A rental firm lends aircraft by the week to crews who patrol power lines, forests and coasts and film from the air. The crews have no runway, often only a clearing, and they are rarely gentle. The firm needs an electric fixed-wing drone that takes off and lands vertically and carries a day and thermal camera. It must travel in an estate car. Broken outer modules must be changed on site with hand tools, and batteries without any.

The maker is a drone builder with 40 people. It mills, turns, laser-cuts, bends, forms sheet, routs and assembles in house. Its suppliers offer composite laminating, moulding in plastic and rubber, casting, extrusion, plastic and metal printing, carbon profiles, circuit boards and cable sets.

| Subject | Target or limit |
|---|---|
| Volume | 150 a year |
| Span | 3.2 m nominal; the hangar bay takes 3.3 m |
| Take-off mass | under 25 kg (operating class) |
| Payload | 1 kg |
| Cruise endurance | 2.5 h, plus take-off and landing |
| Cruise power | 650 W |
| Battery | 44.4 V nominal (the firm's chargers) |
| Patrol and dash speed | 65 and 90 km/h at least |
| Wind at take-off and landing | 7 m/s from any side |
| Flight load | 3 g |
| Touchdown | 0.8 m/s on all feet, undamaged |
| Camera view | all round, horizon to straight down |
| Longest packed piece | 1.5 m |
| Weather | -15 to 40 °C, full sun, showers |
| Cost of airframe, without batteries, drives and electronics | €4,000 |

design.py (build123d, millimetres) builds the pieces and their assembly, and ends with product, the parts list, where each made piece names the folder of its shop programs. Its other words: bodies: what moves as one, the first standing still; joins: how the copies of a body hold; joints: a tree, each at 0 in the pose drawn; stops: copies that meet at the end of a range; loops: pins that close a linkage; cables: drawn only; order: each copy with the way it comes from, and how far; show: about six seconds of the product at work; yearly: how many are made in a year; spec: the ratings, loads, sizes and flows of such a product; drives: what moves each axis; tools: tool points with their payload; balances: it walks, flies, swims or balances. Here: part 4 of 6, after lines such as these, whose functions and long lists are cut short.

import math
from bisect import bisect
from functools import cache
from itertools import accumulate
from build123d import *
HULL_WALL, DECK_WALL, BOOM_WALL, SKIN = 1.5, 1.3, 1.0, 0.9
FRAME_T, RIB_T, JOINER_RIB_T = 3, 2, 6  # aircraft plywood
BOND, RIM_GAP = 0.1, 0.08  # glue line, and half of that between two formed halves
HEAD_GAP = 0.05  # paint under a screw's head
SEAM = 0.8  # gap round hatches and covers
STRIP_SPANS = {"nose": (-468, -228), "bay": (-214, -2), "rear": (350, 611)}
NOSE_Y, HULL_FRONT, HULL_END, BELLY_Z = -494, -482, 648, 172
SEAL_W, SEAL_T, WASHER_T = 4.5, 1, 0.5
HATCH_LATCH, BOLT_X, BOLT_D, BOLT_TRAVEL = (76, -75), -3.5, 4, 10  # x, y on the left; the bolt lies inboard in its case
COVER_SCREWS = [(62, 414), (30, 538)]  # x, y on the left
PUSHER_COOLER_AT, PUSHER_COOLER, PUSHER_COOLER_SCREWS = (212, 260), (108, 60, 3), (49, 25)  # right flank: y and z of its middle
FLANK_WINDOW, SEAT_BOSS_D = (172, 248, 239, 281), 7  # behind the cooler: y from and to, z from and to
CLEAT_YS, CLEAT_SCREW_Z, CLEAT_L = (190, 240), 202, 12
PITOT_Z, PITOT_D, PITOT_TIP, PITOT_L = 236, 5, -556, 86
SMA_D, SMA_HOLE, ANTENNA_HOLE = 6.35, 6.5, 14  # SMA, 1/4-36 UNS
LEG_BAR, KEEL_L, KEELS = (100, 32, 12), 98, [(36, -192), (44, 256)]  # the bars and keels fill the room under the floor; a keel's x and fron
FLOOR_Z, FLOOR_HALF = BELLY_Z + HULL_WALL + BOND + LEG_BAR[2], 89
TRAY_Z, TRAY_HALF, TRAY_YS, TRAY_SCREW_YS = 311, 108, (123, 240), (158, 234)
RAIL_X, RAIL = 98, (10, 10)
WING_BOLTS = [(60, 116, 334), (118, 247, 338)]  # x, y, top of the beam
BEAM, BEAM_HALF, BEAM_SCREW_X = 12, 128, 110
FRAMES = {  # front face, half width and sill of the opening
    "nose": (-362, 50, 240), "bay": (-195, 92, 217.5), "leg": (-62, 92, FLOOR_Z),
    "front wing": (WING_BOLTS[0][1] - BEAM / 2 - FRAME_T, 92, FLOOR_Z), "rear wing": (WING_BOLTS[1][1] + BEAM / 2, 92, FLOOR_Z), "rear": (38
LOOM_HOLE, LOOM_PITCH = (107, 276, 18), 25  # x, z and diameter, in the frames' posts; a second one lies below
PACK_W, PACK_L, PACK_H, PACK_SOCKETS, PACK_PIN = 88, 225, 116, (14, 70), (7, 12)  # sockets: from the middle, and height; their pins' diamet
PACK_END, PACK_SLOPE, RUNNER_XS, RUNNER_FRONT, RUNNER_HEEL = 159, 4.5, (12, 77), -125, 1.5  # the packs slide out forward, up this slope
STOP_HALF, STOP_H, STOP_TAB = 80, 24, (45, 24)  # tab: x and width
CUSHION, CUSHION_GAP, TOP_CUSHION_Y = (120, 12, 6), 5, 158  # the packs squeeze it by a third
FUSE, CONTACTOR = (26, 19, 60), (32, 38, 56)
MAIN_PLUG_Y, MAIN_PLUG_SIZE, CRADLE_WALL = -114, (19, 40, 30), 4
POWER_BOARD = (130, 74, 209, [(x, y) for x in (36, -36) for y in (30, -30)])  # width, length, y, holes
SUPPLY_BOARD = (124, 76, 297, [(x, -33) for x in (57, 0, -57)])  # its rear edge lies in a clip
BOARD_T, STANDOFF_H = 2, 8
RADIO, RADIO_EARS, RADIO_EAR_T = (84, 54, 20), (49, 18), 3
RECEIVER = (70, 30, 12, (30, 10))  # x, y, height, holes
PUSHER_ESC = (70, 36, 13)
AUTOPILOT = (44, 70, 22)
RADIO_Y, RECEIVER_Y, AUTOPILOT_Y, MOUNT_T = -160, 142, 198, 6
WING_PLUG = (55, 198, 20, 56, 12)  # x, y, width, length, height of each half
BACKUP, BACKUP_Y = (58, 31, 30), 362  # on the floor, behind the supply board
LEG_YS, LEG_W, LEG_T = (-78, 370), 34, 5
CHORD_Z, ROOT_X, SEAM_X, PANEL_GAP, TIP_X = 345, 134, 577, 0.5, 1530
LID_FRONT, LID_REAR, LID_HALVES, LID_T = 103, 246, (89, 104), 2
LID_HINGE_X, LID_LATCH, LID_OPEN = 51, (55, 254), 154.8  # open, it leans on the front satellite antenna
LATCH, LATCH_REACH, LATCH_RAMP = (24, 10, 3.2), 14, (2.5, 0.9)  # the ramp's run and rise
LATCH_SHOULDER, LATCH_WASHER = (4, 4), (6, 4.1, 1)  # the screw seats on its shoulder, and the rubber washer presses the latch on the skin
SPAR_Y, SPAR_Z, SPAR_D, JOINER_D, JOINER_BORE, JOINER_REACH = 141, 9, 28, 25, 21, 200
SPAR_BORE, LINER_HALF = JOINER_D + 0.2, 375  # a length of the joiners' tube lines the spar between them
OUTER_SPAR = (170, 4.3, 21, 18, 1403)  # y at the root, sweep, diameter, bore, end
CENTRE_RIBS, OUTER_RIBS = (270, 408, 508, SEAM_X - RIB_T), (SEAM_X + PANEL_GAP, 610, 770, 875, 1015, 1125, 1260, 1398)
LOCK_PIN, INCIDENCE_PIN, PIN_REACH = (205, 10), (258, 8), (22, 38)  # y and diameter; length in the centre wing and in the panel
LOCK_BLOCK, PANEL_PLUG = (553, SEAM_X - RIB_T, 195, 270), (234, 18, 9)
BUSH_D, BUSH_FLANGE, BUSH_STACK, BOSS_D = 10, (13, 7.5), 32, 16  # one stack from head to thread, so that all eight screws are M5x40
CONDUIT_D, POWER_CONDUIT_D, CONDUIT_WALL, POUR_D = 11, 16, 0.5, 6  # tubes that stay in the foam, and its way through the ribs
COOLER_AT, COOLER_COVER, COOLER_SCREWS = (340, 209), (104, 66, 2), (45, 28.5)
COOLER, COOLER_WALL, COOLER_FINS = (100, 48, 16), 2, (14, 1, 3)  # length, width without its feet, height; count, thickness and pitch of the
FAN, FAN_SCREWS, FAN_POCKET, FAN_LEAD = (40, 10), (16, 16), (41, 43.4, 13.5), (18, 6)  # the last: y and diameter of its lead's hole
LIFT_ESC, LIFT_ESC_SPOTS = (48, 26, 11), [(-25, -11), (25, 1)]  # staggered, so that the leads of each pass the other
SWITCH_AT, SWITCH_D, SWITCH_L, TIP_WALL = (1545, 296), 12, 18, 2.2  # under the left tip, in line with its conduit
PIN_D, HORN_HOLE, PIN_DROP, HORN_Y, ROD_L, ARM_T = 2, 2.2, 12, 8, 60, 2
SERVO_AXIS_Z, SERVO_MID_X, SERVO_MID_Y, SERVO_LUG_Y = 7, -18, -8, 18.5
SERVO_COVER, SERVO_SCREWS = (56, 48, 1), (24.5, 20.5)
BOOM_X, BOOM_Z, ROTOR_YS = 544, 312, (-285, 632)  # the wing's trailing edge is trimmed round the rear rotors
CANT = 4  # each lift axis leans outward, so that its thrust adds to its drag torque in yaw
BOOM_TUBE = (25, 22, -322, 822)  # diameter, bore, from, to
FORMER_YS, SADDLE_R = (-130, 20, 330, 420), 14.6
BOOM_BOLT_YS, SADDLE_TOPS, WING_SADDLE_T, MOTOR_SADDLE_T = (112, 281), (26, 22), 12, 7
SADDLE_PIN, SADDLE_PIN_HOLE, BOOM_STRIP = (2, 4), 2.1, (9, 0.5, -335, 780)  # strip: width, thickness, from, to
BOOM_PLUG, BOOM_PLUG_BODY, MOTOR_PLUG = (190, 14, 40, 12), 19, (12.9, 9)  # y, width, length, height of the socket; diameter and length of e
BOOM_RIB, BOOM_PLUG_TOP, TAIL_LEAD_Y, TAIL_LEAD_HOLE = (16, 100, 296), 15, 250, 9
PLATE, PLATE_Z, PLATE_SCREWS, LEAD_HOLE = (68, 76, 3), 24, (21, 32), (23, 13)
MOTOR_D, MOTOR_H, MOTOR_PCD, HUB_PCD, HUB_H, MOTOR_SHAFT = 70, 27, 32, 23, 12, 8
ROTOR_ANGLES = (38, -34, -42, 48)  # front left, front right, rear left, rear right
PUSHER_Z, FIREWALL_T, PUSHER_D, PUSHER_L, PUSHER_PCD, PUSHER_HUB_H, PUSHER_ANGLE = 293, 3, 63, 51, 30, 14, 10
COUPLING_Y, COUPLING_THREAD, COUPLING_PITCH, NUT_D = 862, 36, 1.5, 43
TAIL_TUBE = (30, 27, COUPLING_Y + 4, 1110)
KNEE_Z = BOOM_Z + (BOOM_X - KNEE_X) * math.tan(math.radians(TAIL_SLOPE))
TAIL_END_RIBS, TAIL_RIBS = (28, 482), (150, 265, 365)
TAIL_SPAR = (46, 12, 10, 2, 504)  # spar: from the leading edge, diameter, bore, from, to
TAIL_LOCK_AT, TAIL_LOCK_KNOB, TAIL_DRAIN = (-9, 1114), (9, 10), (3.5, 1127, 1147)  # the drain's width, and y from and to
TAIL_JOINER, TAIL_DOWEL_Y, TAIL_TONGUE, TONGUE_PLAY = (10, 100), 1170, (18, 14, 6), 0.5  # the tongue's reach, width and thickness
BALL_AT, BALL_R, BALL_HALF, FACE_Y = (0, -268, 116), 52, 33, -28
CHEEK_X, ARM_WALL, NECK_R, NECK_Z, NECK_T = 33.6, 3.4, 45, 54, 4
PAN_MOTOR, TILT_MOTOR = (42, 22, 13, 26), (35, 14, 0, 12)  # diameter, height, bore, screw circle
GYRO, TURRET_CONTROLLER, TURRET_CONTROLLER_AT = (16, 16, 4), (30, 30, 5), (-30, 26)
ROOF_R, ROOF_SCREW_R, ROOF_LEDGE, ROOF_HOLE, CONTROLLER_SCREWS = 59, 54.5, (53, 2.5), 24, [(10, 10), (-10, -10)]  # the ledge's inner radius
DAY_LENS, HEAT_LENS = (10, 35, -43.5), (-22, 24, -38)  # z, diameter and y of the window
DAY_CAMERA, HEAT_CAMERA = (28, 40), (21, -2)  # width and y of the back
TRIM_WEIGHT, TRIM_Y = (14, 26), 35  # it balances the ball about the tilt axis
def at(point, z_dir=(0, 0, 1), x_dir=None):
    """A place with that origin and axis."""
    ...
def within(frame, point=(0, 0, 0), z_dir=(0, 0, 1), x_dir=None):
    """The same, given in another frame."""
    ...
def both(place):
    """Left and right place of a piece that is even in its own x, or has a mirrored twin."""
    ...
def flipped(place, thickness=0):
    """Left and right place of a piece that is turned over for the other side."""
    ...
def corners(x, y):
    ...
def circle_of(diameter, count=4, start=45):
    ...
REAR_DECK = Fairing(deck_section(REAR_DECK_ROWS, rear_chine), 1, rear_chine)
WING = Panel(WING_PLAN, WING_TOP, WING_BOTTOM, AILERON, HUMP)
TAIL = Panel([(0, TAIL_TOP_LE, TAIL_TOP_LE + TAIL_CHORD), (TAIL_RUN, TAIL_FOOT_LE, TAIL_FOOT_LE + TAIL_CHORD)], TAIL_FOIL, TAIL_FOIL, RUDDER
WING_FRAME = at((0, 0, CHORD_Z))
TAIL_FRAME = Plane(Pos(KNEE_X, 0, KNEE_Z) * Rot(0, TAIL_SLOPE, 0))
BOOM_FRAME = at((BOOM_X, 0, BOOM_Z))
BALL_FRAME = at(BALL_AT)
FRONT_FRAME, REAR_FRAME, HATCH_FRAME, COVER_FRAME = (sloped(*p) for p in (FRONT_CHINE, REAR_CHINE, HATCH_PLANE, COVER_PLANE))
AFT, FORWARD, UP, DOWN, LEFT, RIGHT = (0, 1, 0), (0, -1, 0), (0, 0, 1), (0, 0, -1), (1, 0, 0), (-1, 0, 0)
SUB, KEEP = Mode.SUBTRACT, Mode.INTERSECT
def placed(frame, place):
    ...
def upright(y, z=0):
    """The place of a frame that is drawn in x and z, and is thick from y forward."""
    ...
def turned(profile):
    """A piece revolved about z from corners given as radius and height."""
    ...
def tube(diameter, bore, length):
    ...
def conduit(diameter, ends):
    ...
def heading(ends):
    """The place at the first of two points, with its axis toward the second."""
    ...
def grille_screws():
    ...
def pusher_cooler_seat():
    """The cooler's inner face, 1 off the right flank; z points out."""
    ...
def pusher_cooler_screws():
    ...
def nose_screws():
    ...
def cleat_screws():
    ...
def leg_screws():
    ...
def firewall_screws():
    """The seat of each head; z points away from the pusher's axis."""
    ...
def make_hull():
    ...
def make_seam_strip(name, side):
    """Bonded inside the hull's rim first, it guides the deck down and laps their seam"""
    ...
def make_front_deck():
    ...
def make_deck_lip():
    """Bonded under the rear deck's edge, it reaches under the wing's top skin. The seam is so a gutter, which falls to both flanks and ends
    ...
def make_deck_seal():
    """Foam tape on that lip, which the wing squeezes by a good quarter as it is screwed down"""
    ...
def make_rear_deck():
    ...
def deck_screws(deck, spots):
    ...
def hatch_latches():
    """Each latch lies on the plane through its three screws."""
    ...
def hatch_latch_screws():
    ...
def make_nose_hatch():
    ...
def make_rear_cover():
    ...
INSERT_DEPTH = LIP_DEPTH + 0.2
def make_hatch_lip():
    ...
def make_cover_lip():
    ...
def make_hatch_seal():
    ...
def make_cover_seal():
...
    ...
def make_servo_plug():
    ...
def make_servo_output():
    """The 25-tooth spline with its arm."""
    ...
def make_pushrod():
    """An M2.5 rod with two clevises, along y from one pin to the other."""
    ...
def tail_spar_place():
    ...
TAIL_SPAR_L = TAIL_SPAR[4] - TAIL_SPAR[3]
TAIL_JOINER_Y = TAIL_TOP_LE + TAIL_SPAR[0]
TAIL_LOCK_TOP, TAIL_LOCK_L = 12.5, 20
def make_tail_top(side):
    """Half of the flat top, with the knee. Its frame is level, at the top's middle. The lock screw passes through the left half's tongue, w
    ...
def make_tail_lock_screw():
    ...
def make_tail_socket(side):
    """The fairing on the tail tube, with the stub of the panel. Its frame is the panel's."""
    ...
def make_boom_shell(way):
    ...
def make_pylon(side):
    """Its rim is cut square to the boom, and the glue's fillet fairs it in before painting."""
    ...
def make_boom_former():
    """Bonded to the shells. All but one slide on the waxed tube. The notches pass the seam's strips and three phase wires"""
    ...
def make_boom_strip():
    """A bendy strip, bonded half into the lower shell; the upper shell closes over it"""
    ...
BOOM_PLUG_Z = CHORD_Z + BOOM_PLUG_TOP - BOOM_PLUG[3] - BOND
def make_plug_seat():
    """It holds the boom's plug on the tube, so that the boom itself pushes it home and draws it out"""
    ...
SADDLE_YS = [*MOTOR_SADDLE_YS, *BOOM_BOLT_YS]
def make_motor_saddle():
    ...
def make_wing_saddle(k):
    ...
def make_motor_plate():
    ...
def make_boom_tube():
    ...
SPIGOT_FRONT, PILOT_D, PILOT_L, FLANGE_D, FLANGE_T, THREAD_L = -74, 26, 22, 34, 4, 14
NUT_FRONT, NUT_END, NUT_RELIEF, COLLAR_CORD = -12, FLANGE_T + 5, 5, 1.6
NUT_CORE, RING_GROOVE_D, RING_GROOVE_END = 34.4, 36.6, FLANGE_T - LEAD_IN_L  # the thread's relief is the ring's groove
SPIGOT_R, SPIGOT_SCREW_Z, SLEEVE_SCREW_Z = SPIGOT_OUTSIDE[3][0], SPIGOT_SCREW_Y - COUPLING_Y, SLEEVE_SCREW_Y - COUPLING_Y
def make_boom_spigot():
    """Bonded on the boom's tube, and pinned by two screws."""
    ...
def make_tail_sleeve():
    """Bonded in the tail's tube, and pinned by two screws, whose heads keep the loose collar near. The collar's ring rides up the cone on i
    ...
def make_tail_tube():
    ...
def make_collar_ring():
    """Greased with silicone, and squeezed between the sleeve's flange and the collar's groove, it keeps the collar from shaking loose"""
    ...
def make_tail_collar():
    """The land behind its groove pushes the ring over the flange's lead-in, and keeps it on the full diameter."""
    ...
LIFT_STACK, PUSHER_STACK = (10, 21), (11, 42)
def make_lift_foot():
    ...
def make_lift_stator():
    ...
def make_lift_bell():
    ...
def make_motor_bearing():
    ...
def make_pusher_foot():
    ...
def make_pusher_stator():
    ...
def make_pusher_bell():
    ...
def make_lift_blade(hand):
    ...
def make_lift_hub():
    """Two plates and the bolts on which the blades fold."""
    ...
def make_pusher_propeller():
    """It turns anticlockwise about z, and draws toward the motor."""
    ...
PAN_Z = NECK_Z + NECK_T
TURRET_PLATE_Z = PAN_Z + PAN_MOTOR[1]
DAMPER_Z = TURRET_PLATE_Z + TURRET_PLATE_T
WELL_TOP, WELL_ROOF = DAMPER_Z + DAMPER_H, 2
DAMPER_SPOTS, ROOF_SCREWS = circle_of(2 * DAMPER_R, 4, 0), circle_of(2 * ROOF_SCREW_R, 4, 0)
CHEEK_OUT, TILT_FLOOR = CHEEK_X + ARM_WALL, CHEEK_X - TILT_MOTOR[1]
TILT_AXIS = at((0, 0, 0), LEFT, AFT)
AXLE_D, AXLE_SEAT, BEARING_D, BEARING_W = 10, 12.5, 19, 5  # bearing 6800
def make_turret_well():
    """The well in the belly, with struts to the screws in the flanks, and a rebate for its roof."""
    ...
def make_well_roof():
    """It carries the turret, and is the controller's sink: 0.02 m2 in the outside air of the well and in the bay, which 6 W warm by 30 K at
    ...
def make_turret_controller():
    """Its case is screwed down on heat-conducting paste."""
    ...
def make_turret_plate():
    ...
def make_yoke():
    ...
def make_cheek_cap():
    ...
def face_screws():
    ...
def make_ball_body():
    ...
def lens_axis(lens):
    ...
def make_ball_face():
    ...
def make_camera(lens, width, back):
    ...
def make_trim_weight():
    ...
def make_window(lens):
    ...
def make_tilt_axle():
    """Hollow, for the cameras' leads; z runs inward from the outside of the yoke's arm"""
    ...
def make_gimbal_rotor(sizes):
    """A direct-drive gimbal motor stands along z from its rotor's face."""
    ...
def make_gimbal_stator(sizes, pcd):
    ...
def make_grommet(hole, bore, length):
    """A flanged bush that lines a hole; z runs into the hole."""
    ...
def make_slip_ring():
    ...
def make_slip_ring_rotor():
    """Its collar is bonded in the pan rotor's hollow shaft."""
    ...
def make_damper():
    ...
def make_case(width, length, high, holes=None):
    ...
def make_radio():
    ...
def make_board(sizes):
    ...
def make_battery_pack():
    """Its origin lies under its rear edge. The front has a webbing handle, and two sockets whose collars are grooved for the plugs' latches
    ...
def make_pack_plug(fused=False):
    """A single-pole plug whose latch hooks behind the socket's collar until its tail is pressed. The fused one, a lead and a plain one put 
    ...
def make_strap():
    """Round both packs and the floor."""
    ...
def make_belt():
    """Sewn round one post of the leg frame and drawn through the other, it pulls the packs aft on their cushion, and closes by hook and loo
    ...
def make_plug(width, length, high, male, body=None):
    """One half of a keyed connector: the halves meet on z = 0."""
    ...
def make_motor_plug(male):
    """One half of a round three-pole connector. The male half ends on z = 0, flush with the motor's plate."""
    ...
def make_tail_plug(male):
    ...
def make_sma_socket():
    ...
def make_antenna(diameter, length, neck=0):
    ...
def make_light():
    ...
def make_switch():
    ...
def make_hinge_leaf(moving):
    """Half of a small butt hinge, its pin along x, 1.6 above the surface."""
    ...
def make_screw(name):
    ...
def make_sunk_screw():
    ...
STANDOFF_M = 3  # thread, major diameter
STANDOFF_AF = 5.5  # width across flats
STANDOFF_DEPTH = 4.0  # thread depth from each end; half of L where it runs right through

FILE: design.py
def make_standoff():
    up = (Align.CENTER, Align.CENTER, Align.MIN)
    with BuildPart() as standoff:
        Cylinder(0.59 * STANDOFF_AF, STANDOFF_H, align=up)
        chamfer(standoff.edges().filter_by(GeomType.CIRCLE), 0.08 * STANDOFF_AF)  # turned ends, which cut the hexagon's corners
        with BuildSketch():
            RegularPolygon(STANDOFF_AF / 2, 6, major_radius=False, rotation=30)
        extrude(amount=STANDOFF_H, mode=Mode.INTERSECT)
        with Locations((0, 0, 0), (0, 0, STANDOFF_H - STANDOFF_DEPTH)):
            Cylinder(STANDOFF_M / 2, STANDOFF_DEPTH, align=up, mode=Mode.SUBTRACT)  # threads, at their major diameter
    return standoff.part


PANEL_NUT_PITCH = 0.75  # thread pitch
PANEL_NUT_AF = 14  # width across flats
PANEL_NUT_T = 2  # thickness


def make_panel_nut():
    r, c = SWITCH_D / 2, 0.2 * PANEL_NUT_PITCH  # thread drawn at its major diameter, with a small lead-in
    rise = 0.052 * PANEL_NUT_AF  # the corners are turned off at 30 degrees on the outer face
    with BuildPart() as nut:
        with BuildSketch(Plane.XZ):
            with BuildLine():
                Polyline((r + c, 0), (0.58 * PANEL_NUT_AF, 0), (0.58 * PANEL_NUT_AF, PANEL_NUT_T - rise), (0.49 * PANEL_NUT_AF, PANEL_NUT_T), (r + c, PANEL_NUT_T), (r, PANEL_NUT_T - c), (r, c), close=True)
            make_face()
        revolve(axis=Axis.Z)
        with BuildSketch():
            RegularPolygon(PANEL_NUT_AF / 2, 6, major_radius=False)
        extrude(amount=PANEL_NUT_T, mode=Mode.INTERSECT)
    return nut.part


def make_lock_nut():
    with BuildPart() as part:
        with BuildSketch():
            RegularPolygon(13 / 2, 6, major_radius=False)
            Circle(MOTOR_SHAFT / 2, mode=SUB)
        extrude(amount=6.8)
        add(turned([(4, 6.8), (6.1, 6.8), (5.2, 9.2), (4, 9.2)]))
    return part.part


def make_shoulder_screw():
    diameter, length = LATCH_SHOULDER
    with BuildPart() as part:
        add(turned([(0, -4), (1.2, -4), (1.5, -3.7), (1.5, 0), (diameter / 2, 0), (diameter / 2, length), (3.25, length), (3.25, length + 1), (2.7, length + 1.5), (0, length + 1.5)]))
        with BuildSketch(Plane.XY.offset(length + 1.5)):
            RegularPolygon(1, 6, major_radius=False)
        extrude(amount=-2, mode=SUB)
    return part.part


ANCHOR_H = 6


def make_anchor_nut():
    return turned([(2, 0), (7.5, 0), (7.5, 1), (3.25, 1), (3.25, ANCHOR_H), (2, ANCHOR_H)])


def make_insert(thread=3, length=4):
    return turned([(thread / 2, -length), (thread / 2 + 0.5, -length), (thread / 2 + 0.5, 0), (thread / 2, 0)])


def make_pin(diameter, length):
    return turned([(0, 0), (diameter * 0.4, 0), (diameter / 2, diameter / 10), (diameter / 2, length - diameter / 10), (diameter * 0.4, length), (0, length)])


# ---------------------------------------------------------------- where the copies go: the left ones first, then the right ones
def copies(piece, places):
    return [place.location * piece for place in places]


def pairs(places, how=both):
    return [how(place)[k] for k in (0, 1) for place in places]


def on(frames, points, z_dir=UP, x_dir=None):
    return [within(frame, point, z_dir, x_dir) for frame in frames for point in points]


def raised(spots, z):
    return [(x, y, z) for x, y in spots]


def lifted(places, z):
    return [place.offset(z) for place in places]


def rotor_places():
    """On the booms' axes, leaning outward: front left, front right, rear left, rear right."""
    return [Plane(Pos(s * BOOM_X, y, BOOM_Z) * Rot(0, s * CANT, 0)) for y in ROTOR_YS for s in (1, -1)]


def motor_saddle_places():
    return pairs([within(place, (0, s * PLATE_SCREWS[1] + MOTOR_SADDLE_T / 2, 0), FORWARD) for place in rotor_places()[::2] for s in (-1, 1)], lambda place: flipped(place, MOTOR_SADDLE_T))


def conduit_places(frame, *runs):
    return pairs([placed(frame, heading(ends)) for ends in runs])


def turning(place, angle):
    return Plane(place.location * Rot(0, 0, angle))


def four(seat, point=(0, 0, 0), how=both):
    """That place at the left and right aileron, then at the left and right ruddervator."""
    return [p for frame, panel in ((WING_FRAME, WING), (TAIL_FRAME, TAIL)) for p in how(within(placed(frame, seat(panel)), point))]


def hinge_top(panel):
    return panel.hinge_seat(1)


def hinge_strip_place(frame, panel):
    return within(placed(frame, flap_seat(panel)), (sum(strip_span(panel)) / 2, 0, -BOND / 2), DOWN)


MOTORS = lifted(rotor_places(), PLATE_Z + PLATE[2])
BELLS = [turning(place, angle) for place, angle in zip(MOTORS, ROTOR_ANGLES)]
HUBS = lifted(BELLS, MOTOR_H)
CLOCKWISE, ANTICLOCKWISE = [HUBS[0], HUBS[3]], [HUBS[1], HUBS[2]]
PUSHER = at((0, HULL_END, PUSHER_Z), AFT, UP)
PUSHER_HUB = turning(PUSHER.offset(PUSHER_L), 90 - PUSHER_ANGLE)
BOOMS, TAILS = both(BOOM_FRAME), both(TAIL_FRAME)
COUPLINGS = on(BOOMS, [(0, COUPLING_Y, 0)], AFT)
TAIL_TOP = at((0, 0, KNEE_Z))
COOLERS = both(placed(WING_FRAME, cooler_seat()))
SINKS, LIFT_ESCS = lifted(COOLERS, COOLER_Z), pairs([within(COOLERS[0], (*spot, COOLER_Z + COOLER[2])) for spot in LIFT_ESC_SPOTS])
SERVO_BAYS = four(servo_bay)
CENTRE_RUNS = [ends for _, ends in centre_conduits()]
PACK_PLUGS = [within(PACK_FRAME, (side * (PACK_X + s * PACK_SOCKETS[0]), -PACK_L, PACK_SOCKETS[1]), FORWARD) for s in (1, -1) for side in (1, -1)]  # plus, minus, and both ends of the link
LID_HINGES = both(placed(WING_FRAME, WING.seat(LID_HINGE_X, LID_FRONT - SEAM / 2, 1)).offset(BOND))
LATCHES = [placed(WING_FRAME, seat).offset(2 * BOND) for seat in latch_seats()]
WING_BUSHES = pairs([at(bolt) for bolt in WING_BOLTS])
BOOM_BUSHES = pairs([at((BOOM_X, y, BOOM_Z + top)) for y, top in zip(BOOM_BOLT_YS, SADDLE_TOPS)])
AXIS_Z = CHORD_Z + SPAR_Z
SWITCH = placed(WING_FRAME, switch_seat())
BOARD_Z = FLOOR_TOP + STANDOFF_H
PUSHER_ESC_PLACE = within(pusher_cooler_seat(), (sum(FLANK_WINDOW[:2]) / 2 - PUSHER_COOLER_AT[0], 0, 0), DOWN)
CONTACTOR_PLACE = at((LOOM_HOLE[0], FRAMES["front wing"][0] + FRAME_T, LOOM_HOLE[1] + 3), AFT)
WING_PLUGS = both(at((*WING_PLUG[:2], TRAY_TOP + WING_PLUG[4])))
BOOM_PLUGS = both(at((BOOM_X, BOOM_PLUG[0], BOOM_PLUG_Z)))
MOTOR_PLUGS = [*(within(place, (s * LEAD_HOLE[0], 0, 0)) for place, s in zip(MOTORS, (1, -1, 1, -1))), at((0, FRAMES["rear"][0] + MOTOR_PLUG[1] + 5.5, PUSHER_Z + PUSHER_LEAD[0]), AFT)]
PANEL_PLUGS = both(at((SEAM_X, PANEL_PLUG[0], AXIS_Z), LEFT, UP))
MAIN_PLUG = at((LOOM_HOLE[0], MAIN_PLUG_Y, LOOM_HOLE[1]), AFT)
PANEL_LOCKS = both(at((LOCK_X, LOCK_Y, CHORD_Z + LOCK_TOP)))
TAIL_LOCK = at((*TAIL_LOCK_AT, KNEE_Z + TAIL_LOCK_TOP))
SPIGOT_SCREWS, SLEEVE_SCREWS = ([within(frame, (s * (radius + HEAD_GAP), 0, z), (s, 0, 0)) for frame in COUPLINGS for s in (1, -1)] for radius, z in ((SPIGOT_R, SPIGOT_SCREW_Z), (TAIL_TUBE[0] / 2, SLEEVE_SCREW_Z)))
PITOT = PITOT_FRAME.offset(NOSE_Y - PITOT_TIP - PITOT_L)
HATCH_BOLTS, COVER_SEATS = [within(seat, (s * BOLT_X, 0, 0)) for s, seat in zip((1, -1), hatch_latches())], deck_screws(REAR_DECK, COVER_SCREWS)
NOSE_FRAME_FACE = FRAMES["nose"][0] + FRAME_T
PAN = within(BALL_FRAME, (0, 0, PAN_Z))
TILT = placed(BALL_FRAME, TILT_AXIS)
TILT_BEARING = TILT.offset(-BALL_HALF)
CONTROLLER_PLACE = within(BALL_FRAME, (*TURRET_CONTROLLER_AT, WELL_TOP + WELL_ROOF))


if __name__ == "__main__":
    assembly = Compound(children=[
        make_hull(),  # Hull-1
        FRONT_FRAME.location * make_seam_strip("nose", 1),  # Left nose strip-1
        FRONT_FRAME.location * make_seam_strip("nose", -1),  # Right nose strip-1
        FRONT_FRAME.location * make_seam_strip("bay", 1),  # Left bay strip-1
        FRONT_FRAME.location * make_seam_strip("bay", -1),  # Right bay strip-1
        REAR_FRAME.location * make_seam_strip("rear", 1),  # Left rear strip-1
        REAR_FRAME.location * make_seam_strip("rear", -1),  # Right rear strip-1
        FRONT_FRAME.location * make_front_deck(),  # Front deck-1
        REAR_FRAME.location * make_rear_deck(),  # Rear deck-1
        HATCH_FRAME.location * make_nose_hatch(),  # Nose hatch-1
        COVER_FRAME.location * make_rear_cover(),  # Rear cover-1
        FRONT_FRAME.location * make_hatch_lip(),  # Hatch lip-1
        REAR_FRAME.location * make_cover_lip(),  # Cover lip-1
        FRONT_FRAME.location * make_hatch_seal(),  # Hatch seal-1
        REAR_FRAME.location * make_cover_seal(),  # Cover seal-1
        make_deck_lip(),  # Deck lip-1
        make_deck_seal(),  # Deck seal-1
        HATCH_FRAME.location * make_hatch_tongue(),  # Hatch tongue-1
        hatch_latches()[0].location * make_hatch_latch_case(1),  # Left hatch latch-1
        hatch_latches()[1].location * make_hatch_latch_case(-1),  # Right hatch latch-1
        HATCH_BOLTS[0].location * make_hatch_bolt(),  # Left hatch bolt-1
        HATCH_BOLTS[1].location * make_hatch_bolt(),  # Right hatch bolt-1
        *copies(make_insert(), lifted(COVER_SEATS, -INSERT_DEPTH)),  # Cover insert
        *copies(tube(6, 3.1, WASHER_T), COVER_SEATS),  # Sealing washer
        *copies(make_screw("ISO7380 M2.5x4"), lifted(hatch_latch_screws(), 3 * BOND)),  # Hatch screw
        *copies(make_thumb_screw(), lifted(COVER_SEATS, WASHER_T)),  # Cover screw
        make_nose_cap(),  # Nose cap-1
        PITOT_FRAME.location * make_pitot_bush(),  # Pitot bush-1
        PITOT.location * make_pitot_probe(),  # Pitot probe-1
        make_inlet_grille(),  # Inlet grille-1
        pusher_cooler_seat().location * make_cooler_seat(),  # Cooler seat-1
        pusher_cooler_seat().location * make_pusher_cooler(),  # Pusher cooler-1
        *copies(make_grille_boss(), on(grille_screws(), [(0, 0, -HULL_WALL - 2 * BOND)], DOWN)),  # Grille boss
        *copies(make_screw("TAPPING 2.2x9.5"), lifted(grille_screws(), 2)),  # Grille screw
        *copies(make_screw("TAPPING 2.9x9.5"), lifted(nose_screws() + cleat_screws(), HEAD_GAP)),  # Flank screw
        antenna_places()[0].location * make_antenna_foot(0),  # Whip foot-1
        antenna_places()[1].location * make_antenna_foot(1),  # Front antenna foot-1
        antenna_places()[2].location * make_antenna_foot(2),  # Rear antenna foot-1
        antenna_places()[3].location * make_antenna_foot(3),  # Rod foot-1
        *copies(make_sma_socket(), antenna_places()),  # SMA socket
        antenna_places()[0].location * make_antenna(11, 142, 7),  # Whip antenna-1
        *copies(make_antenna(28, 58), antenna_places()[1:3]),  # Satellite antenna
        antenna_places()[3].location * make_antenna(9, 132),  # Rod antenna-1
        upright(FRAMES["nose"][0] + FRAME_T).location * make_frame("nose"),  # Nose frame-1
        upright(FRAMES["bay"][0] + FRAME_T).location * make_frame("bay"),  # Bay frame-1
        upright(FRAMES["leg"][0] + FRAME_T).location * make_frame("leg"),  # Leg frame-1
        upright(FRAMES["front wing"][0] + FRAME_T).location * make_frame("front wing"),  # Front wing frame-1
        upright(FRAMES["rear wing"][0] + FRAME_T).location * make_frame("rear wing"),  # Rear wing frame-1
        upright(FRAMES["rear"][0] + FRAME_T).location * make_frame("rear"),  # Rear frame-1
        FIREWALL_FRAME.location * make_firewall(),  # Firewall-1
        within(FIREWALL_FRAME, (0, PUSHER_LEAD[0], 0)).location * tube(PUSHER_LEAD[1] - BOND, 10, FIREWALL_T + 1),  # Firewall grommet-1
        make_firewall_ring(),  # Firewall ring-1
        *copies(make_screw("ISO7380 M3x12"), firewall_screws()),  # Firewall screw
        Pos(0, 0, FLOOR_Z) * make_floor(),  # Floor-1
        upright(STOP_Y + FRAME_T, FLOOR_TOP).location * make_battery_stop(),  # Battery stop-1
        *copies(make_battery_runner(), [at((s * x - FRAME_T / 2, 0, FLOOR_TOP), LEFT, AFT) for x in RUNNER_XS for s in (1, -1)]),  # Battery runner
        *copies(make_floor_cleat(), [at((0, y, 0), UP, way) for y in CLEAT_YS for way in (LEFT, RIGHT)]),  # Floor cleat
        *copies(make_tray_rail(), both(at((RAIL_X, 0, TRAY_Z)))),  # Tray rail
        *copies(make_socket_shelf(), [at((0, WING_PLUG[1], 0), UP, way) for way in (LEFT, RIGHT)]),  # Socket shelf
        Pos(0, 0, TRAY_Z) * make_avionics_tray(),  # Avionics tray-1
        *copies(make_screw("TAPPING 2.9x9.5"), on([Plane.XY], raised(TRAY_SCREWS, TRAY_TOP))),  # Tray screw
        Pos(0, *WING_BOLTS[0][1:]) * make_wing_beam(0),  # Front wing beam-1
        Pos(0, *WING_BOLTS[1][1:]) * make_wing_beam(1),  # Rear wing beam-1
        *copies(make_screw("ISO7380 M4x12"), [at((s * BEAM_SCREW_X, y + way * (BEAM / 2 + FRAME_T), z - BEAM / 2), (0, way, 0)) for (_, y, z), way in zip(WING_BOLTS, (-1, 1)) for s in (1, -1)]),  # Beam screw
        *copies(make_leg_bar(), [at((0, y, BELLY_Z + HULL_WALL + BOND)) for y in LEG_YS]),  # Leg bar
        *copies(make_keel(), [at((s * x - FRAME_T / 2, y, FLOOR_Z - LEG_BAR[2]), LEFT, AFT) for x, y in KEELS for s in (1, -1)]),  # Keel
        *copies(make_leg_bow(), [at((0, y, LEG_TOP)) for y in LEG_YS]),  # Leg bow
        *copies(make_screw("ISO7380 M4x16"), lifted(leg_screws(), HEAD_GAP + LEG_T)),  # Leg screw
        *copies(make_battery_pack(), both(within(PACK_FRAME, (PACK_X, 0, 0)))),  # Battery pack
        *copies(make_battery_cushion(), [upright(STOP_Y, FLOOR_TOP + STOP_H - 10), at((0, TOP_CUSHION_Y, TRAY_Z), DOWN)]),  # Battery cushion
        make_strap(),  # Battery strap-1
        make_belt(),  # Battery belt-1
        *copies(make_anchor_nut(), on([Plane.XY], raised(RADIO_FEET, FLOOR_Z), DOWN)),  # Anchor nut
        *copies(make_pack_plug(), PACK_PLUGS[:3]),  # Pack plug
        PACK_PLUGS[3].location * make_pack_plug(True),  # Main fuse-1
        CONTACTOR_PLACE.location * make_case(*CONTACTOR),  # Contactor-1
        make_plug_cradle(),  # Plug cradle-1
        MAIN_PLUG.location * make_plug(*MAIN_PLUG_SIZE, True),  # Battery plug-1
        MAIN_PLUG.location * make_plug(*MAIN_PLUG_SIZE, False),  # Battery socket-1
        Pos(0, POWER_BOARD[2], BOARD_Z) * make_board(POWER_BOARD),  # Power board-1
        Pos(0, SUPPLY_BOARD[2], BOARD_Z) * make_board(SUPPLY_BOARD),  # Supply board-1
        Pos(0, SUPPLY_END, FLOOR_TOP) * make_board_clip(),  # Board clip-1
        *copies(make_standoff(), on([Plane.XY], raised(BOARD_FEET, FLOOR_TOP))),  # Standoff
        *copies(make_screw("ISO7380 M3x6"), on([Plane.XY], raised(BOARD_FEET, BOARD_Z + BOARD_T))),  # Board screw
        *copies(make_screw("ISO7380 M3x6"), on([Plane.XY], raised(BOARD_FEET, FLOOR_Z), DOWN)),  # Standoff screw
        Pos(0, RADIO_Y, FLOOR_TOP) * make_radio(),  # Radio-1
        *copies(make_screw("ISO7380 M4x12"), on([Plane.XY], raised(RADIO_FEET, FLOOR_TOP + RADIO_EAR_T))),  # Radio screw
        Pos(0, RECEIVER_Y, TRAY_TOP) * make_case(*RECEIVER),  # Satellite receiver-1
        *copies(make_sunk_screw(), on([Plane.XY], raised(RECEIVER_FEET, TRAY_Z), DOWN)),  # Receiver screw
        Pos(0, AUTOPILOT_Y, TRAY_TOP) * make_autopilot_damper(),  # Autopilot damper-1
        Pos(0, AUTOPILOT_Y, TRAY_TOP + MOUNT_T) * make_case(*AUTOPILOT),  # Autopilot-1
        SWITCH.offset(BOND).location * make_switch(),  # Arming switch-1
        within(SWITCH, (0, 0, -TIP_WALL - BOND), DOWN).location * make_panel_nut(),  # Switch nut-1
        Pos(0, BACKUP_Y, FLOOR_TOP) * make_case(*BACKUP),  # Backup battery-1
        *copies(make_plug(*WING_PLUG[2:], True), WING_PLUGS),  # Wing socket
        *copies(make_plug(*WING_PLUG[2:], False), WING_PLUGS),  # Wing plug
        at((22, NOSE_FRAME_FACE, 222), AFT).location * make_case(28, 20, 10),  # Airspeed sensor-1
        at((-22, NOSE_FRAME_FACE, 222), AFT).location * make_case(24, 24, 8),  # Compass-1
        PUSHER_ESC_PLACE.location * make_case(*PUSHER_ESC),  # Pusher controller-1
        *copies(make_screw("TAPPING 2.9x9.5"), lifted(pusher_cooler_screws(), PUSHER_COOLER[2])),  # Controller screw
        PUSHER.location * make_pusher_foot(),  # Pusher foot-1
        PUSHER.location * make_pusher_stator(),  # Pusher stator-1
        *copies(make_motor_bearing(), [PUSHER.offset(z) for z in (2, PUSHER_STACK[1] - 5)]),  # Pusher bearing
        PUSHER.location * make_pusher_bell(),  # Pusher bell-1
        *copies(make_screw("ISO4762 M4x8"), on([PUSHER], raised(circle_of(PUSHER_PCD), -FIREWALL_T), DOWN)),  # Pusher screw
        PUSHER_HUB.location * make_pusher_propeller(),  # Pusher propeller-1
        PUSHER_HUB.offset(PUSHER_HUB_H).location * tube(16, 8.4, 1.6),  # Propeller washer-1
        PUSHER_HUB.offset(PUSHER_HUB_H + 1.6).location * make_lock_nut(),  # Propeller nut-1
        make_turret_well(),  # Turret well-1
        BALL_FRAME.offset(WELL_TOP).location * make_well_roof(),  # Well roof-1

        within(BALL_FRAME, (0, 0, WELL_TOP + WELL_ROOF), DOWN).location * make_grommet(ROOF_HOLE, 9, WELL_ROOF),  # Roof grommet-1
        *copies(make_screw("TAPPING 2.9x9.5"), on([BALL_FRAME], raised(ROOF_SCREWS, WELL_TOP + WELL_ROOF))),  # Roof screw
        *copies(make_damper(), on([BALL_FRAME], raised(DAMPER_SPOTS, DAMPER_Z))),  # Turret damper
        *copies(make_screw("ISO7380 M3x6"), on([BALL_FRAME], raised(DAMPER_SPOTS, TURRET_PLATE_Z), DOWN) + on([BALL_FRAME], raised(DAMPER_SPOTS, WELL_TOP + WELL_ROOF))),  # Damper screw
        BALL_FRAME.offset(TURRET_PLATE_Z).location * make_turret_plate(),  # Turret plate-1
        CONTROLLER_PLACE.location * make_turret_controller(),  # Turret controller-1
        *copies(make_screw("ISO7380 M3x5"), on([CONTROLLER_PLACE], raised(CONTROLLER_SCREWS, -WELL_ROOF), DOWN)),  # Turret controller screw
        BALL_FRAME.offset(DAMPER_Z).location * make_slip_ring(),  # Slip ring-1
        BALL_FRAME.offset(DAMPER_Z).location * make_slip_ring_rotor(),  # Slip ring rotor-1
        PAN.location * make_gimbal_stator(PAN_MOTOR, PAN_MOTOR[3]),  # Pan stator-1
        PAN.location * make_gimbal_rotor(PAN_MOTOR),  # Pan rotor-1
        *copies(make_screw("ISO7380 M2.5x6"), on([BALL_FRAME], raised(circle_of(PAN_MOTOR[3]), DAMPER_Z))),  # Pan stator screw
        *copies(make_screw("ISO7380 M2.5x8"), on([BALL_FRAME], raised(circle_of(PAN_MOTOR[3]), NECK_Z), DOWN)),  # Yoke screw
        BALL_FRAME.location * make_yoke(),  # Yoke-1
        *copies(make_cheek_cap(), both(TILT)),  # Cheek cap
        TILT.offset(TILT_FLOOR).location * make_gimbal_stator(TILT_MOTOR, 2 * TILT_MOTOR[3]),  # Tilt stator-1
        TILT.offset(TILT_FLOOR).location * make_gimbal_rotor(TILT_MOTOR),  # Tilt rotor-1
        *copies(make_screw("ISO7380 M2.5x8"), on([TILT], raised(circle_of(2 * TILT_MOTOR[3]), CHEEK_OUT))),  # Tilt stator screw
        *copies(make_screw("ISO7380 M2.5x6"), on([TILT], raised(circle_of(TILT_MOTOR[3]), TILT_FLOOR - 2), DOWN)),  # Tilt rotor screw
        TILT.offset(-CHEEK_OUT).location * make_tilt_axle(),  # Tilt axle-1
        TILT.offset(-CHEEK_OUT - 2).location * make_grommet(6, 4, 11),  # Axle grommet-1
        TILT_BEARING.location * tube(12.9, AXLE_D, BEARING_W),  # Tilt bearing inner ring-1
        TILT_BEARING.location * tube(BEARING_D, 13.3, BEARING_W),  # Tilt bearing outer ring-1
        BALL_FRAME.location * make_ball_body(),  # Ball body-1
        BALL_FRAME.location * make_ball_face(),  # Ball face-1
        *copies(make_screw("TAPPING 2.2x6.5"), [placed(BALL_FRAME, p) for p in face_screws()]),  # Face screw
        placed(BALL_FRAME, lens_axis(DAY_LENS)).location * make_camera(DAY_LENS, *DAY_CAMERA),  # Day camera-1
        within(BALL_FRAME, (0, 0, DAY_LENS[0] + DAY_CAMERA[0] / 2)).location * make_case(*GYRO),  # Camera gyro-1
        within(BALL_FRAME, (0, TRIM_Y, DAY_LENS[0] - (DAY_CAMERA[0] + TRIM_WEIGHT[0]) / 2)).location * make_trim_weight(),  # Trim weight-1
        placed(BALL_FRAME, lens_axis(HEAT_LENS)).location * make_camera(HEAT_LENS, *HEAT_CAMERA),  # Thermal camera-1
        placed(BALL_FRAME, lens_axis(DAY_LENS)).location * make_window(DAY_LENS),  # Day window-1
        placed(BALL_FRAME, lens_axis(HEAT_LENS)).location * make_window(HEAT_LENS),  # Thermal window-1
        WING_FRAME.location * make_centre_skin(1),  # Centre top skin-1
        WING_FRAME.location * make_centre_skin(-1),  # Centre bottom skin-1
        at((-SEAM_X, SPAR_Y, AXIS_Z), LEFT).location * tube(SPAR_D, SPAR_BORE, 2 * SEAM_X),  # Centre spar-1
        at((-LINER_HALF, SPAR_Y, AXIS_Z), LEFT).location * tube(JOINER_D, JOINER_BORE, 2 * LINER_HALF),  # Spar liner-1
        WING_FRAME.location * make_centre_box(),  # Centre box-1
        WING_FRAME.location * make_centre_foam(1),  # Left centre foam-1
        WING_FRAME.location * make_centre_foam(-1),  # Right centre foam-1
        *copies(make_centre_rib(0), rib_places(WING_FRAME, CENTRE_RIBS[0])),  # Centre rib A
        *copies(make_centre_rib(1), rib_places(WING_FRAME, CENTRE_RIBS[1])),  # Centre rib B
        *copies(make_centre_rib(2), rib_places(WING_FRAME, CENTRE_RIBS[2])),  # Centre rib C
        *copies(make_centre_rib(3), rib_places(WING_FRAME, CENTRE_RIBS[3])),  # Centre end rib
        *copies(conduit(*centre_conduits()[0]), conduit_places(WING_FRAME, *CENTRE_RUNS[:2])),  # Supply conduit
        *copies(conduit(*centre_conduits()[2]), conduit_places(WING_FRAME, *CENTRE_RUNS[2:4])),  # Phase conduit
        *copies(conduit(*centre_conduits()[4]), conduit_places(WING_FRAME, CENTRE_RUNS[4])),  # Signal conduit
        *copies(make_web(None), web_places(WING_FRAME, None)),  # Centre web
        *copies(make_boom_rib(), rib_places(WING_FRAME, BOOM_X - BOOM_RIB[0] / 2, BOOM_RIB[0])),  # Boom rib
        *copies(make_lock_block(), rib_places(WING_FRAME, LOCK_BLOCK[0], LOCK_BLOCK[1] - LOCK_BLOCK[0])),  # Lock block
        *copies(make_bush(), WING_BUSHES + BOOM_BUSHES),  # Wing bush
        *copies(make_screw("ISO4762 M5x40"), lifted(WING_BUSHES, BUSH_STACK)),  # Wing screw
        *copies(make_screw("ISO4762 M5x40"), lifted(BOOM_BUSHES, BUSH_STACK)),  # Boom screw
        *copies(make_insert(*LOCK_INSERT), [*PANEL_LOCKS, TAIL_LOCK]),  # Lock insert
        *copies(make_screw("ISO7380 M4x25"), PANEL_LOCKS),  # Panel lock screw
        WING_FRAME.location * make_lid(),  # Lid-1
        WING_FRAME.location * make_lid_seal(),  # Lid seal-1
        *copies(make_hinge_leaf(False), LID_HINGES),  # Lid hinge fixed leaf
        *copies(make_hinge_leaf(True), LID_HINGES),  # Lid hinge moving leaf
        *copies(make_insert(), LATCHES),  # Latch insert
        *copies(make_lid_latch(), LATCHES),  # Lid latch
        *copies(tube(*LATCH_WASHER), lifted(LATCHES, LATCH[2])),  # Latch washer
        *copies(make_shoulder_screw(), LATCHES),  # Latch screw
        *copies(make_cooler_frame(), COOLERS),  # Cooler frame
        *copies(make_cooler(), SINKS),  # Cooler
        *copies(make_cooler_cover(), lifted(SINKS, -COOLER_COVER[2])),  # Cooler cover
        *copies(make_screw("TAPPING 2.9x13"), on(SINKS, raised(corners(*COOLER_SCREWS), -COOLER_COVER[2]), DOWN)),  # Cooler screw
        *copies(make_fan(), SINKS),  # Cooler fan
        *copies(make_screw("ISO7380 M3x8"), on(SINKS, raised(corners(*FAN_SCREWS), -COOLER_COVER[2]), DOWN)),  # Fan screw
        *copies(make_grommet(FAN_LEAD[1], 4, COOLER_WALL), on(SINKS, [(0, FAN_LEAD[0], COOLER[2])], DOWN)),  # Fan grommet
        *copies(make_case(*LIFT_ESC), LIFT_ESCS),  # Lift controller
        *copies(make_plug(*BOOM_PLUG[1:], False), BOOM_PLUGS),  # Boom socket
        *copies(make_plug(*BOOM_PLUG[1:], True, BOOM_PLUG_BODY), BOOM_PLUGS),  # Boom plug
        *copies(make_plug_seat(), on(BOOMS, [(0, BOOM_PLUG[0], 0)])),  # Plug seat
        *copies(make_plug(PANEL_PLUG[2], PANEL_PLUG[1], 12, True), PANEL_PLUGS),  # Panel socket
        *copies(make_plug(PANEL_PLUG[2], PANEL_PLUG[1], 12, False), PANEL_PLUGS),  # Panel plug
        WING_FRAME.location * make_panel_skin(WING, 1, 1),  # Left wing top skin-1
        WING_FRAME.location * make_panel_skin(WING, 1, -1),  # Right wing top skin-1
        WING_FRAME.location * make_panel_skin(WING, -1, 1),  # Left wing bottom skin-1
        WING_FRAME.location * make_panel_skin(WING, -1, -1),  # Right wing bottom skin-1
        WING_FRAME.location * make_wing_tip(1),  # Left wing tip-1
        WING_FRAME.location * make_wing_tip(-1),  # Right wing tip-1
        placed(WING_FRAME, light_seat()).offset(BOND).location * make_light(),  # Red light-1
        both(placed(WING_FRAME, light_seat()).offset(BOND))[1].location * make_light(),  # Green light-1
        *copies(tube(*OUTER_SPAR[2:4], OUTER_SPAR_L), both(placed(WING_FRAME, outer_spar_place()))),  # Outer spar
        *copies(make_sleeve(OUTER_SPAR[2], SPAR_SLEEVE_L), both(placed(WING_FRAME, outer_spar_place()).offset(SLEEVE_START))),  # Spar sleeve
        *copies(make_sleeve(JOINER_D, JOINER_SLEEVE_L), both(at((SEAM_X + SLEEVE_START, SPAR_Y, AXIS_Z), LEFT))),  # Joiner sleeve
        *copies(conduit(CONDUIT_D, wing_conduits()[0]), conduit_places(WING_FRAME, wing_conduits()[0])),  # Root conduit
        *copies(conduit(CONDUIT_D, wing_conduits()[1]), conduit_places(WING_FRAME, wing_conduits()[1])),  # Tip conduit
        *copies(make_wing_servo_box(), SERVO_BAYS[:2]),  # Wing servo box
        WING_FRAME.location * make_wing_foam(1),  # Left wing foam-1
        WING_FRAME.location * make_wing_foam(-1),  # Right wing foam-1
        *copies(tube(JOINER_D, JOINER_BORE, 2 * JOINER_REACH), both(at((SEAM_X - JOINER_REACH, SPAR_Y, AXIS_Z), LEFT))),  # Wing joiner
        *copies(make_lock_pin(), both(at((SEAM_X - PIN_REACH[0], LOCK_PIN[0], AXIS_Z), LEFT, AFT))),  # Lock pin
        *copies(make_pin(INCIDENCE_PIN[1], sum(PIN_REACH)), both(at((SEAM_X - PIN_REACH[0], INCIDENCE_PIN[0], AXIS_Z), LEFT))),  # Incidence pin
        *copies(make_outer_rib(0), outer_rib_places(0)),  # Wing rib A
        *copies(make_outer_rib(1), outer_rib_places(1)),  # Wing rib B
        *copies(make_outer_rib(2), outer_rib_places(2)),  # Wing rib C
        *copies(make_outer_rib(3), outer_rib_places(3)),  # Wing rib D
        *copies(make_outer_rib(4), outer_rib_places(4)),  # Wing rib E
        *copies(make_outer_rib(5), outer_rib_places(5)),  # Wing rib F
        *copies(make_outer_rib(6), outer_rib_places(6)),  # Wing rib G
        *copies(make_outer_rib(7), outer_rib_places(7)),  # Wing rib H
        *copies(make_web(WING), web_places(WING_FRAME, WING)),  # Wing web
        placed(WING_FRAME, flap_seat(WING)).location * make_flap(WING, 1),  # Left aileron-1
        both(placed(WING_FRAME, flap_seat(WING)))[1].location * make_flap(WING, -1),  # Right aileron-1
        *copies(make_hinge_strip(WING), both(hinge_strip_place(WING_FRAME, WING))),  # Aileron hinge
        *copies(make_servo_frame(), SERVO_BAYS),  # Servo frame
        *copies(make_servo_cover(), four(servo_seat, (SERVO_MID_X, SERVO_MID_Y, FRAME_Z - SERVO_COVER[2]), lambda p: flipped(p, SERVO_COVER[2]))),  # Servo cover
        *copies(make_screw("TAPPING 2.2x6.5"), on(SERVO_BAYS, raised(corners(*SERVO_SCREWS), FRAME_Z - SERVO_COVER[2]), DOWN)),  # Servo cover screw
        *copies(make_servo_case(), four(servo_axis, how=flipped)),  # Servo
        *copies(make_servo_plug(), four(servo_axis, how=flipped)),  # Servo plug
        *copies(make_screw("TAPPING 2.2x6.5"), on(SERVO_BAYS, [(0, s * SERVO_LUG_Y, SERVO_AXIS_Z - 1) for s in (1, -1)], DOWN)),  # Servo screw
        *copies(make_servo_output(), four(servo_axis, how=lambda p: [p, turning(both(p)[1], 180)])),  # Servo arm
        *copies(make_pushrod(), four(rod_seat)),  # Pushrod
        *copies(make_pin(PIN_D, 6), on(four(rod_seat), [(-3, y, 0) for y in (0, ROD_L)], LEFT)),  # Clevis pin
        *copies(make_horn(), four(link_seat, (0, ROD_L - HORN_Y, 0))),  # Horn
        *copies(make_boom_shell(1), BOOMS),  # Boom top shell
        *copies(make_boom_shell(-1), BOOMS),  # Boom bottom shell
        *copies(make_boom_strip(), [within(frame, z_dir=way, x_dir=side) for frame in BOOMS for way, side in ((UP, LEFT), (DOWN, RIGHT))]),  # Boom strip
        BOOMS[0].location * make_pylon(1),  # Left pylon-1
        BOOMS[1].location * make_pylon(-1),  # Right pylon-1
        *copies(make_boom_tube(), on(BOOMS, [(0, BOOM_TUBE[2], 0)], AFT)),  # Boom tube
        *copies(make_grommet(TAIL_LEAD_HOLE, 7, 2.5), on(BOOMS, [(0, TAIL_LEAD_Y, BOOM_TUBE[0] / 2)], DOWN)),  # Boom grommet
        *copies(make_boom_former(), on(BOOMS, [(0, y + RIB_T / 2, 0) for y in FORMER_YS], FORWARD)),  # Boom former
        *copies(make_wing_saddle(0), on(BOOMS, [(0, BOOM_BOLT_YS[0] + WING_SADDLE_T / 2, 0)], FORWARD)),  # Front wing saddle
        *copies(make_wing_saddle(1), on(BOOMS, [(0, BOOM_BOLT_YS[1] + WING_SADDLE_T / 2, 0)], FORWARD)),  # Rear wing saddle
        *copies(make_motor_saddle(), motor_saddle_places()),  # Motor saddle
        *copies(make_pin(*SADDLE_PIN), on(BOOMS, [(-SADDLE_R, y, 0) for y in SADDLE_YS], LEFT)),  # Saddle pin
        *copies(make_motor_plate(), lifted(MOTORS, -PLATE[2])),  # Motor plate
        *copies(make_motor_plug(True), MOTOR_PLUGS),  # Motor plug
        *copies(make_motor_plug(False), MOTOR_PLUGS),  # Motor socket
        *copies(make_screw("ISO4762 M3x10"), on(MOTORS, raised(corners(*PLATE_SCREWS), 0))),  # Plate screw
        *copies(make_screw("ISO7380 M4x8"), on(MOTORS, raised(circle_of(MOTOR_PCD), -PLATE[2]), DOWN)),  # Motor screw
        *copies(make_lift_foot(), MOTORS),  # Lift motor foot
        *copies(make_lift_stator(), MOTORS),  # Lift motor stator
        *copies(make_motor_bearing(), on(MOTORS, [(0, 0, z) for z in (2, LIFT_STACK[1] - 5)])),  # Lift motor bearing
        *copies(make_lift_bell(), BELLS),  # Lift motor bell
        *copies(make_lift_hub(), CLOCKWISE),  # Clockwise hub
        *copies(make_lift_hub(), ANTICLOCKWISE),  # Anticlockwise hub
        *copies(make_lift_blade(-1), [turning(hub, a) for hub in CLOCKWISE for a in (0, 180)]),  # Clockwise blade
        *copies(make_lift_blade(1), [turning(hub, a) for hub in ANTICLOCKWISE for a in (0, 180)]),  # Anticlockwise blade
        *copies(make_screw("ISO4762 M3x16"), on(HUBS, [(0, s * HUB_PCD / 2, HUB_H) for s in (1, -1)])),  # Hub screw
        *copies(make_boom_spigot(), COUPLINGS),  # Boom spigot
        *copies(make_screw("ISO7380 M3x5"), SPIGOT_SCREWS),  # Spigot screw
        *copies(make_tail_sleeve(), COUPLINGS),  # Tail sleeve
        *copies(make_tail_collar(), COUPLINGS),  # Tail collar
        *copies(make_collar_ring(), lifted(COUPLINGS, RING_GROOVE_END - COLLAR_CORD / 2 - 0.2)),  # Collar ring
        *copies(make_tail_plug(False), lifted(COUPLINGS, -PILOT_L - 0.5)),  # Tail lead socket
        *copies(make_tail_plug(True), lifted(COUPLINGS, -PILOT_L - 0.5)),  # Tail lead plug
        *copies(make_tail_tube(), lifted(COUPLINGS, FLANGE_T)),  # Tail tube
        *copies(make_screw("ISO7380 M3x5"), SLEEVE_SCREWS),  # Sleeve screw
        TAILS[0].location * make_tail_socket(1),  # Left tail socket-1
        TAILS[1].location * make_tail_socket(-1),  # Right tail socket-1
        TAILS[0].location * make_panel_skin(TAIL, 1, 1),  # Left tail top skin-1
        TAILS[1].location * make_panel_skin(TAIL, 1, -1),  # Right tail top skin-1
        TAILS[0].location * make_panel_skin(TAIL, -1, 1),  # Left tail bottom skin-1
        TAILS[1].location * make_panel_skin(TAIL, -1, -1),  # Right tail bottom skin-1
        TAIL_TOP.location * make_tail_top(1),  # Left tail top-1
        TAIL_TOP.location * make_tail_top(-1),  # Right tail top-1
        *copies(tube(*TAIL_SPAR[1:3], TAIL_SPAR_L), both(placed(TAIL_FRAME, tail_spar_place()))),  # Tail spar
        *copies(conduit(CONDUIT_D, tail_conduit()), conduit_places(TAIL_FRAME, tail_conduit())),  # Tail conduit
        *copies(make_tail_servo_box(), flipped(placed(TAIL_FRAME, tail_box_seat()))),  # Tail servo box
        TAILS[0].location * make_tail_foam(1),  # Left tail foam-1
        TAILS[1].location * make_tail_foam(-1),  # Right tail foam-1
        *copies(make_tail_rib(False), tail_rib_places(TAIL_END_RIBS)),  # Tail end rib
        *copies(make_tail_rib(True), tail_rib_places(TAIL_RIBS)),  # Tail rib
        *copies(make_web(TAIL), web_places(TAIL_FRAME, TAIL)),  # Tail web
        placed(TAIL_FRAME, flap_seat(TAIL)).location * make_flap(TAIL, 1),  # Left ruddervator-1
        both(placed(TAIL_FRAME, flap_seat(TAIL)))[1].location * make_flap(TAIL, -1),  # Right ruddervator-1
        *copies(make_hinge_strip(TAIL), both(hinge_strip_place(TAIL_FRAME, TAIL))),  # Ruddervator hinge
        at((-TAIL_JOINER[1] / 2, TAIL_JOINER_Y, KNEE_Z), LEFT, AFT).location * make_tail_joiner(),  # Tail joiner-1
        at((-15, TAIL_DOWEL_Y, KNEE_Z), LEFT).location * make_pin(4, 30),  # Tail dowel-1
        TAIL_LOCK.location * make_tail_lock_screw(),  # Tail lock screw-1
    ])


# ---------------------------------------------------------------- the product
WHITE, BLACK, PLY, BRIGHT, CARBON = "#e9edef paint", "black plastic", "birch", "aluminium", "#1c1c1e plastic"
ALLOY, STRONG_ALLOY = "aluminium 6061-T6", "aluminium 7075-T6"
SIDES, RIB_LETTERS = ("Left", "Right"), "ABCDEFGH"
ROTORS = ("front left rotor", "front right rotor", "rear left rotor", "rear right rotor")
SURFACES = ("left aileron", "right aileron", "left ruddervator", "right ruddervator")


def made(material, finish, *names, **more):
    return {name: {"folder": name.lower().replace(" ", "_"), "material": material, "finish": finish, **more} for name in names}


def twins(*names):
    return [f"{side} {name}" for name in names for side in SIDES]


def unit(name, **parts):
    """The parts of one bought unit, each with its material, finish, grams and threads."""
    return {part.replace("_", " "): {"bought": name, "material": v[0], "finish": v[1], "grams": v[2], **({"threads": v[3]} if v[3:] else {})} for part, v in parts.items()}


def thread(d, pitch, spots, z0, z1, male=False):
    return [{"male": male, "d": d, "pitch": pitch, "from": [x, y, z0], "to": [x, y, z1]} for x, y in spots]


def carbon(name, diameter, bore, length, more=""):
    grams = round(math.pi / 4 * (diameter ** 2 - bore ** 2) * length * 0.00155)
    return {name: {"bought": f"carbon fibre tube {diameter} x {bore}, {round(length)} long{more}", "material": "carbon fibre", "finish": CARBON, "grams": grams}}


def thin_tube(name, diameter, wall, length, more=""):
    grams = round(math.pi * (diameter - wall) * wall * length * 0.00105, 1)
    return {name: {"bought": f"ABS tube {diameter:g} x {diameter - 2 * wall:g}, {round(length)} long{more}", "material": "ABS", "finish": "white plastic", "grams": grams}}


CONDUITS = {"Supply conduit": centre_conduits()[0], "Phase conduit": centre_conduits()[2], "Signal conduit": centre_conduits()[4],
            "Root conduit": (CONDUIT_D, wing_conduits()[0]), "Tip conduit": (CONDUIT_D, wing_conduits()[1]), "Tail conduit": (CONDUIT_D, tail_conduit())}
CENTRE = [(0, 0)]
STRIPS = twins(*(f"{name} strip" for name in STRIP_SPANS))
SMA_THREAD = thread(SMA_D, 0.706, CENTRE, 0, 8)
STANDARD = {
    "ISO7380 M2.5x4": ["Hatch screw"], "ISO7380 M2.5x6": ["Pan stator screw", "Tilt rotor screw"], "ISO7380 M2.5x8": ["Yoke screw", "Tilt stator screw"], "ISO7380 M3x5": ["Spigot screw", "Sleeve screw", "Turret controller screw"],
    "ISO7380 M3x6": ["Board screw", "Standoff screw", "Damper screw"], "ISO7380 M3x8": ["Fan screw"], "ISO7380 M3x12": ["Firewall screw"], "ISO10642 M3x8": ["Receiver screw"],
    "ISO7380 M4x8": ["Motor screw"], "ISO7380 M4x12": ["Beam screw", "Radio screw"], "ISO7380 M4x16": ["Leg screw"], "ISO7380 M4x25": ["Panel lock screw"],
    "ISO4762 M3x10": ["Plate screw"], "ISO4762 M3x16": ["Hub screw"], "ISO4762 M4x8": ["Pusher screw"],
    "ISO4762 M5x40": ["Wing screw", "Boom screw"], "INSERT M4x6": ["Lock insert"], "ISO2338 2x4": ["Saddle pin"],
    "TAPPING 2.2x6.5": ["Servo screw", "Face screw", "Servo cover screw"], "TAPPING 2.2x9.5": ["Grille screw"], "TAPPING 2.9x9.5": ["Flank screw", "Roof screw", "Controller screw", "Tray screw"], "TAPPING 2.9x13": ["Cooler screw"],
    "INSERT M3x4": ["Cover insert", "Latch insert"], "ISO7089 M8": ["Propeller washer"], "ISO7040 M8": ["Propeller nut"],
    "ORING 34x1.6": ["Collar ring"], "ISO2338 2x6": ["Clevis pin"], "ISO2338 4x30": ["Tail dowel"], "BEARING 6800": ["Tilt bearing inner ring", "Tilt bearing outer ring"]}
PIECES = {
    **made("ABS", WHITE, "Hull", "Front deck", "Rear deck", "Nose hatch", "Rear cover", "Centre top skin", "Centre bottom skin", "Boom top shell", "Boom bottom shell",
           *twins("wing top skin", "wing bottom skin", "tail top skin", "tail bottom skin")),
    **made("ABS", "white plastic", "Servo cover"),
    **made("PA12", WHITE, "Nose cap", "Lid", "Front antenna foot", "Rear antenna foot", "Rod foot", "Cooler seat", *twins("wing tip", "pylon", "tail socket", "tail top")),
    **made("PA12", "white plastic", "Hatch lip", "Cover lip", "Hatch tongue", "Grille boss", "Floor cleat", "Tray rail", "Plug cradle", "Centre box", "Lock block", "Cooler frame", "Servo frame", "Lid latch",
           "Firewall ring", "Socket shelf", "Board clip", "Plug seat", "Deck lip", "Wing servo box", "Tail servo box", *STRIPS),
    **made("PA12", "#c4c9cd paint", "Yoke", "Cheek cap", "Ball body", "Ball face"),
    **made("PA12", "#6d6b6c paint", "Inlet grille"),
    **made("PA12", BLACK, "Whip foot", "Turret well", "Horn"),
    **made("plywood", PLY, "Nose frame", "Bay frame", "Leg frame", "Front wing frame", "Rear wing frame", "Rear frame", "Floor", "Keel", "Battery stop", "Battery runner", "Avionics tray",
           "Centre rib A", "Centre rib B", "Centre rib C", "Centre web", "Wing web", "Tail web", "Tail rib", "Tail end rib", "Boom former", "Centre end rib", *(f"Wing rib {k}" for k in RIB_LETTERS)),
    **made("cedar", WHITE, *twins("aileron", "ruddervator")),
    **made("fabric", "white fabric", "Aileron hinge", "Ruddervator hinge", flexible=True),
    **made("foam", "dark grey foam", "Battery cushion", "Autopilot damper"),
    **made("brass C360", "brass", "Trim weight"),
    **made(STRONG_ALLOY, "#c9ccca paint", "Leg bow"),
    **made(ALLOY, BRIGHT, "Pitot bush", "Leg bar", "Front wing beam", "Rear wing beam", "Wing bush", "Lock pin", "Tail joiner", "Tilt axle", "Turret plate"),
    **made(ALLOY, "black anodised aluminium", "Firewall", "Cooler cover", "Well roof", "Boom rib", "Motor plate", "Motor saddle", "Front wing saddle", "Rear wing saddle", "Tail sleeve"),
    **made("aluminium 6063-T6", "black anodised aluminium", "Cooler"),
    **made(ALLOY, "grey anodised aluminium", "Pusher cooler"),
    **made(ALLOY, "black anodised aluminium", "Boom spigot", threads=thread(COUPLING_THREAD, COUPLING_PITCH, CENTRE, 0, -THREAD_L, True)),
    **made(ALLOY, "black anodised aluminium", "Tail collar", threads=thread(COUPLING_THREAD, COUPLING_PITCH, CENTRE, NUT_FRONT, FLANGE_T - NUT_RELIEF)),
    **made("FR4", "green", "Power board", "Supply board"),
    **{name: {"bought": size} for size, names in STANDARD.items() for name in names},
    **carbon("Centre spar", SPAR_D, SPAR_BORE, 2 * SEAM_X), **carbon("Spar liner", JOINER_D, JOINER_BORE, 2 * LINER_HALF),
    **carbon("Wing joiner", JOINER_D, JOINER_BORE, 2 * JOINER_REACH), **carbon("Outer spar", *OUTER_SPAR[2:4], OUTER_SPAR_L),
    **carbon("Boom tube", *BOOM_TUBE[:2], BOOM_TUBE[3] - BOOM_TUBE[2], ", cut and drilled by its maker"),

    **carbon("Tail tube", *TAIL_TUBE[:2], TAIL_TUBE[3] - TAIL_TUBE[2], ", cut and drilled by its maker"), **carbon("Tail spar", *TAIL_SPAR[1:3], TAIL_SPAR_L),
    **{name: piece for key, (diameter, ends) in CONDUITS.items() for name, piece in thin_tube(key, diameter, CONDUIT_WALL, math.dist(*ends)).items()},
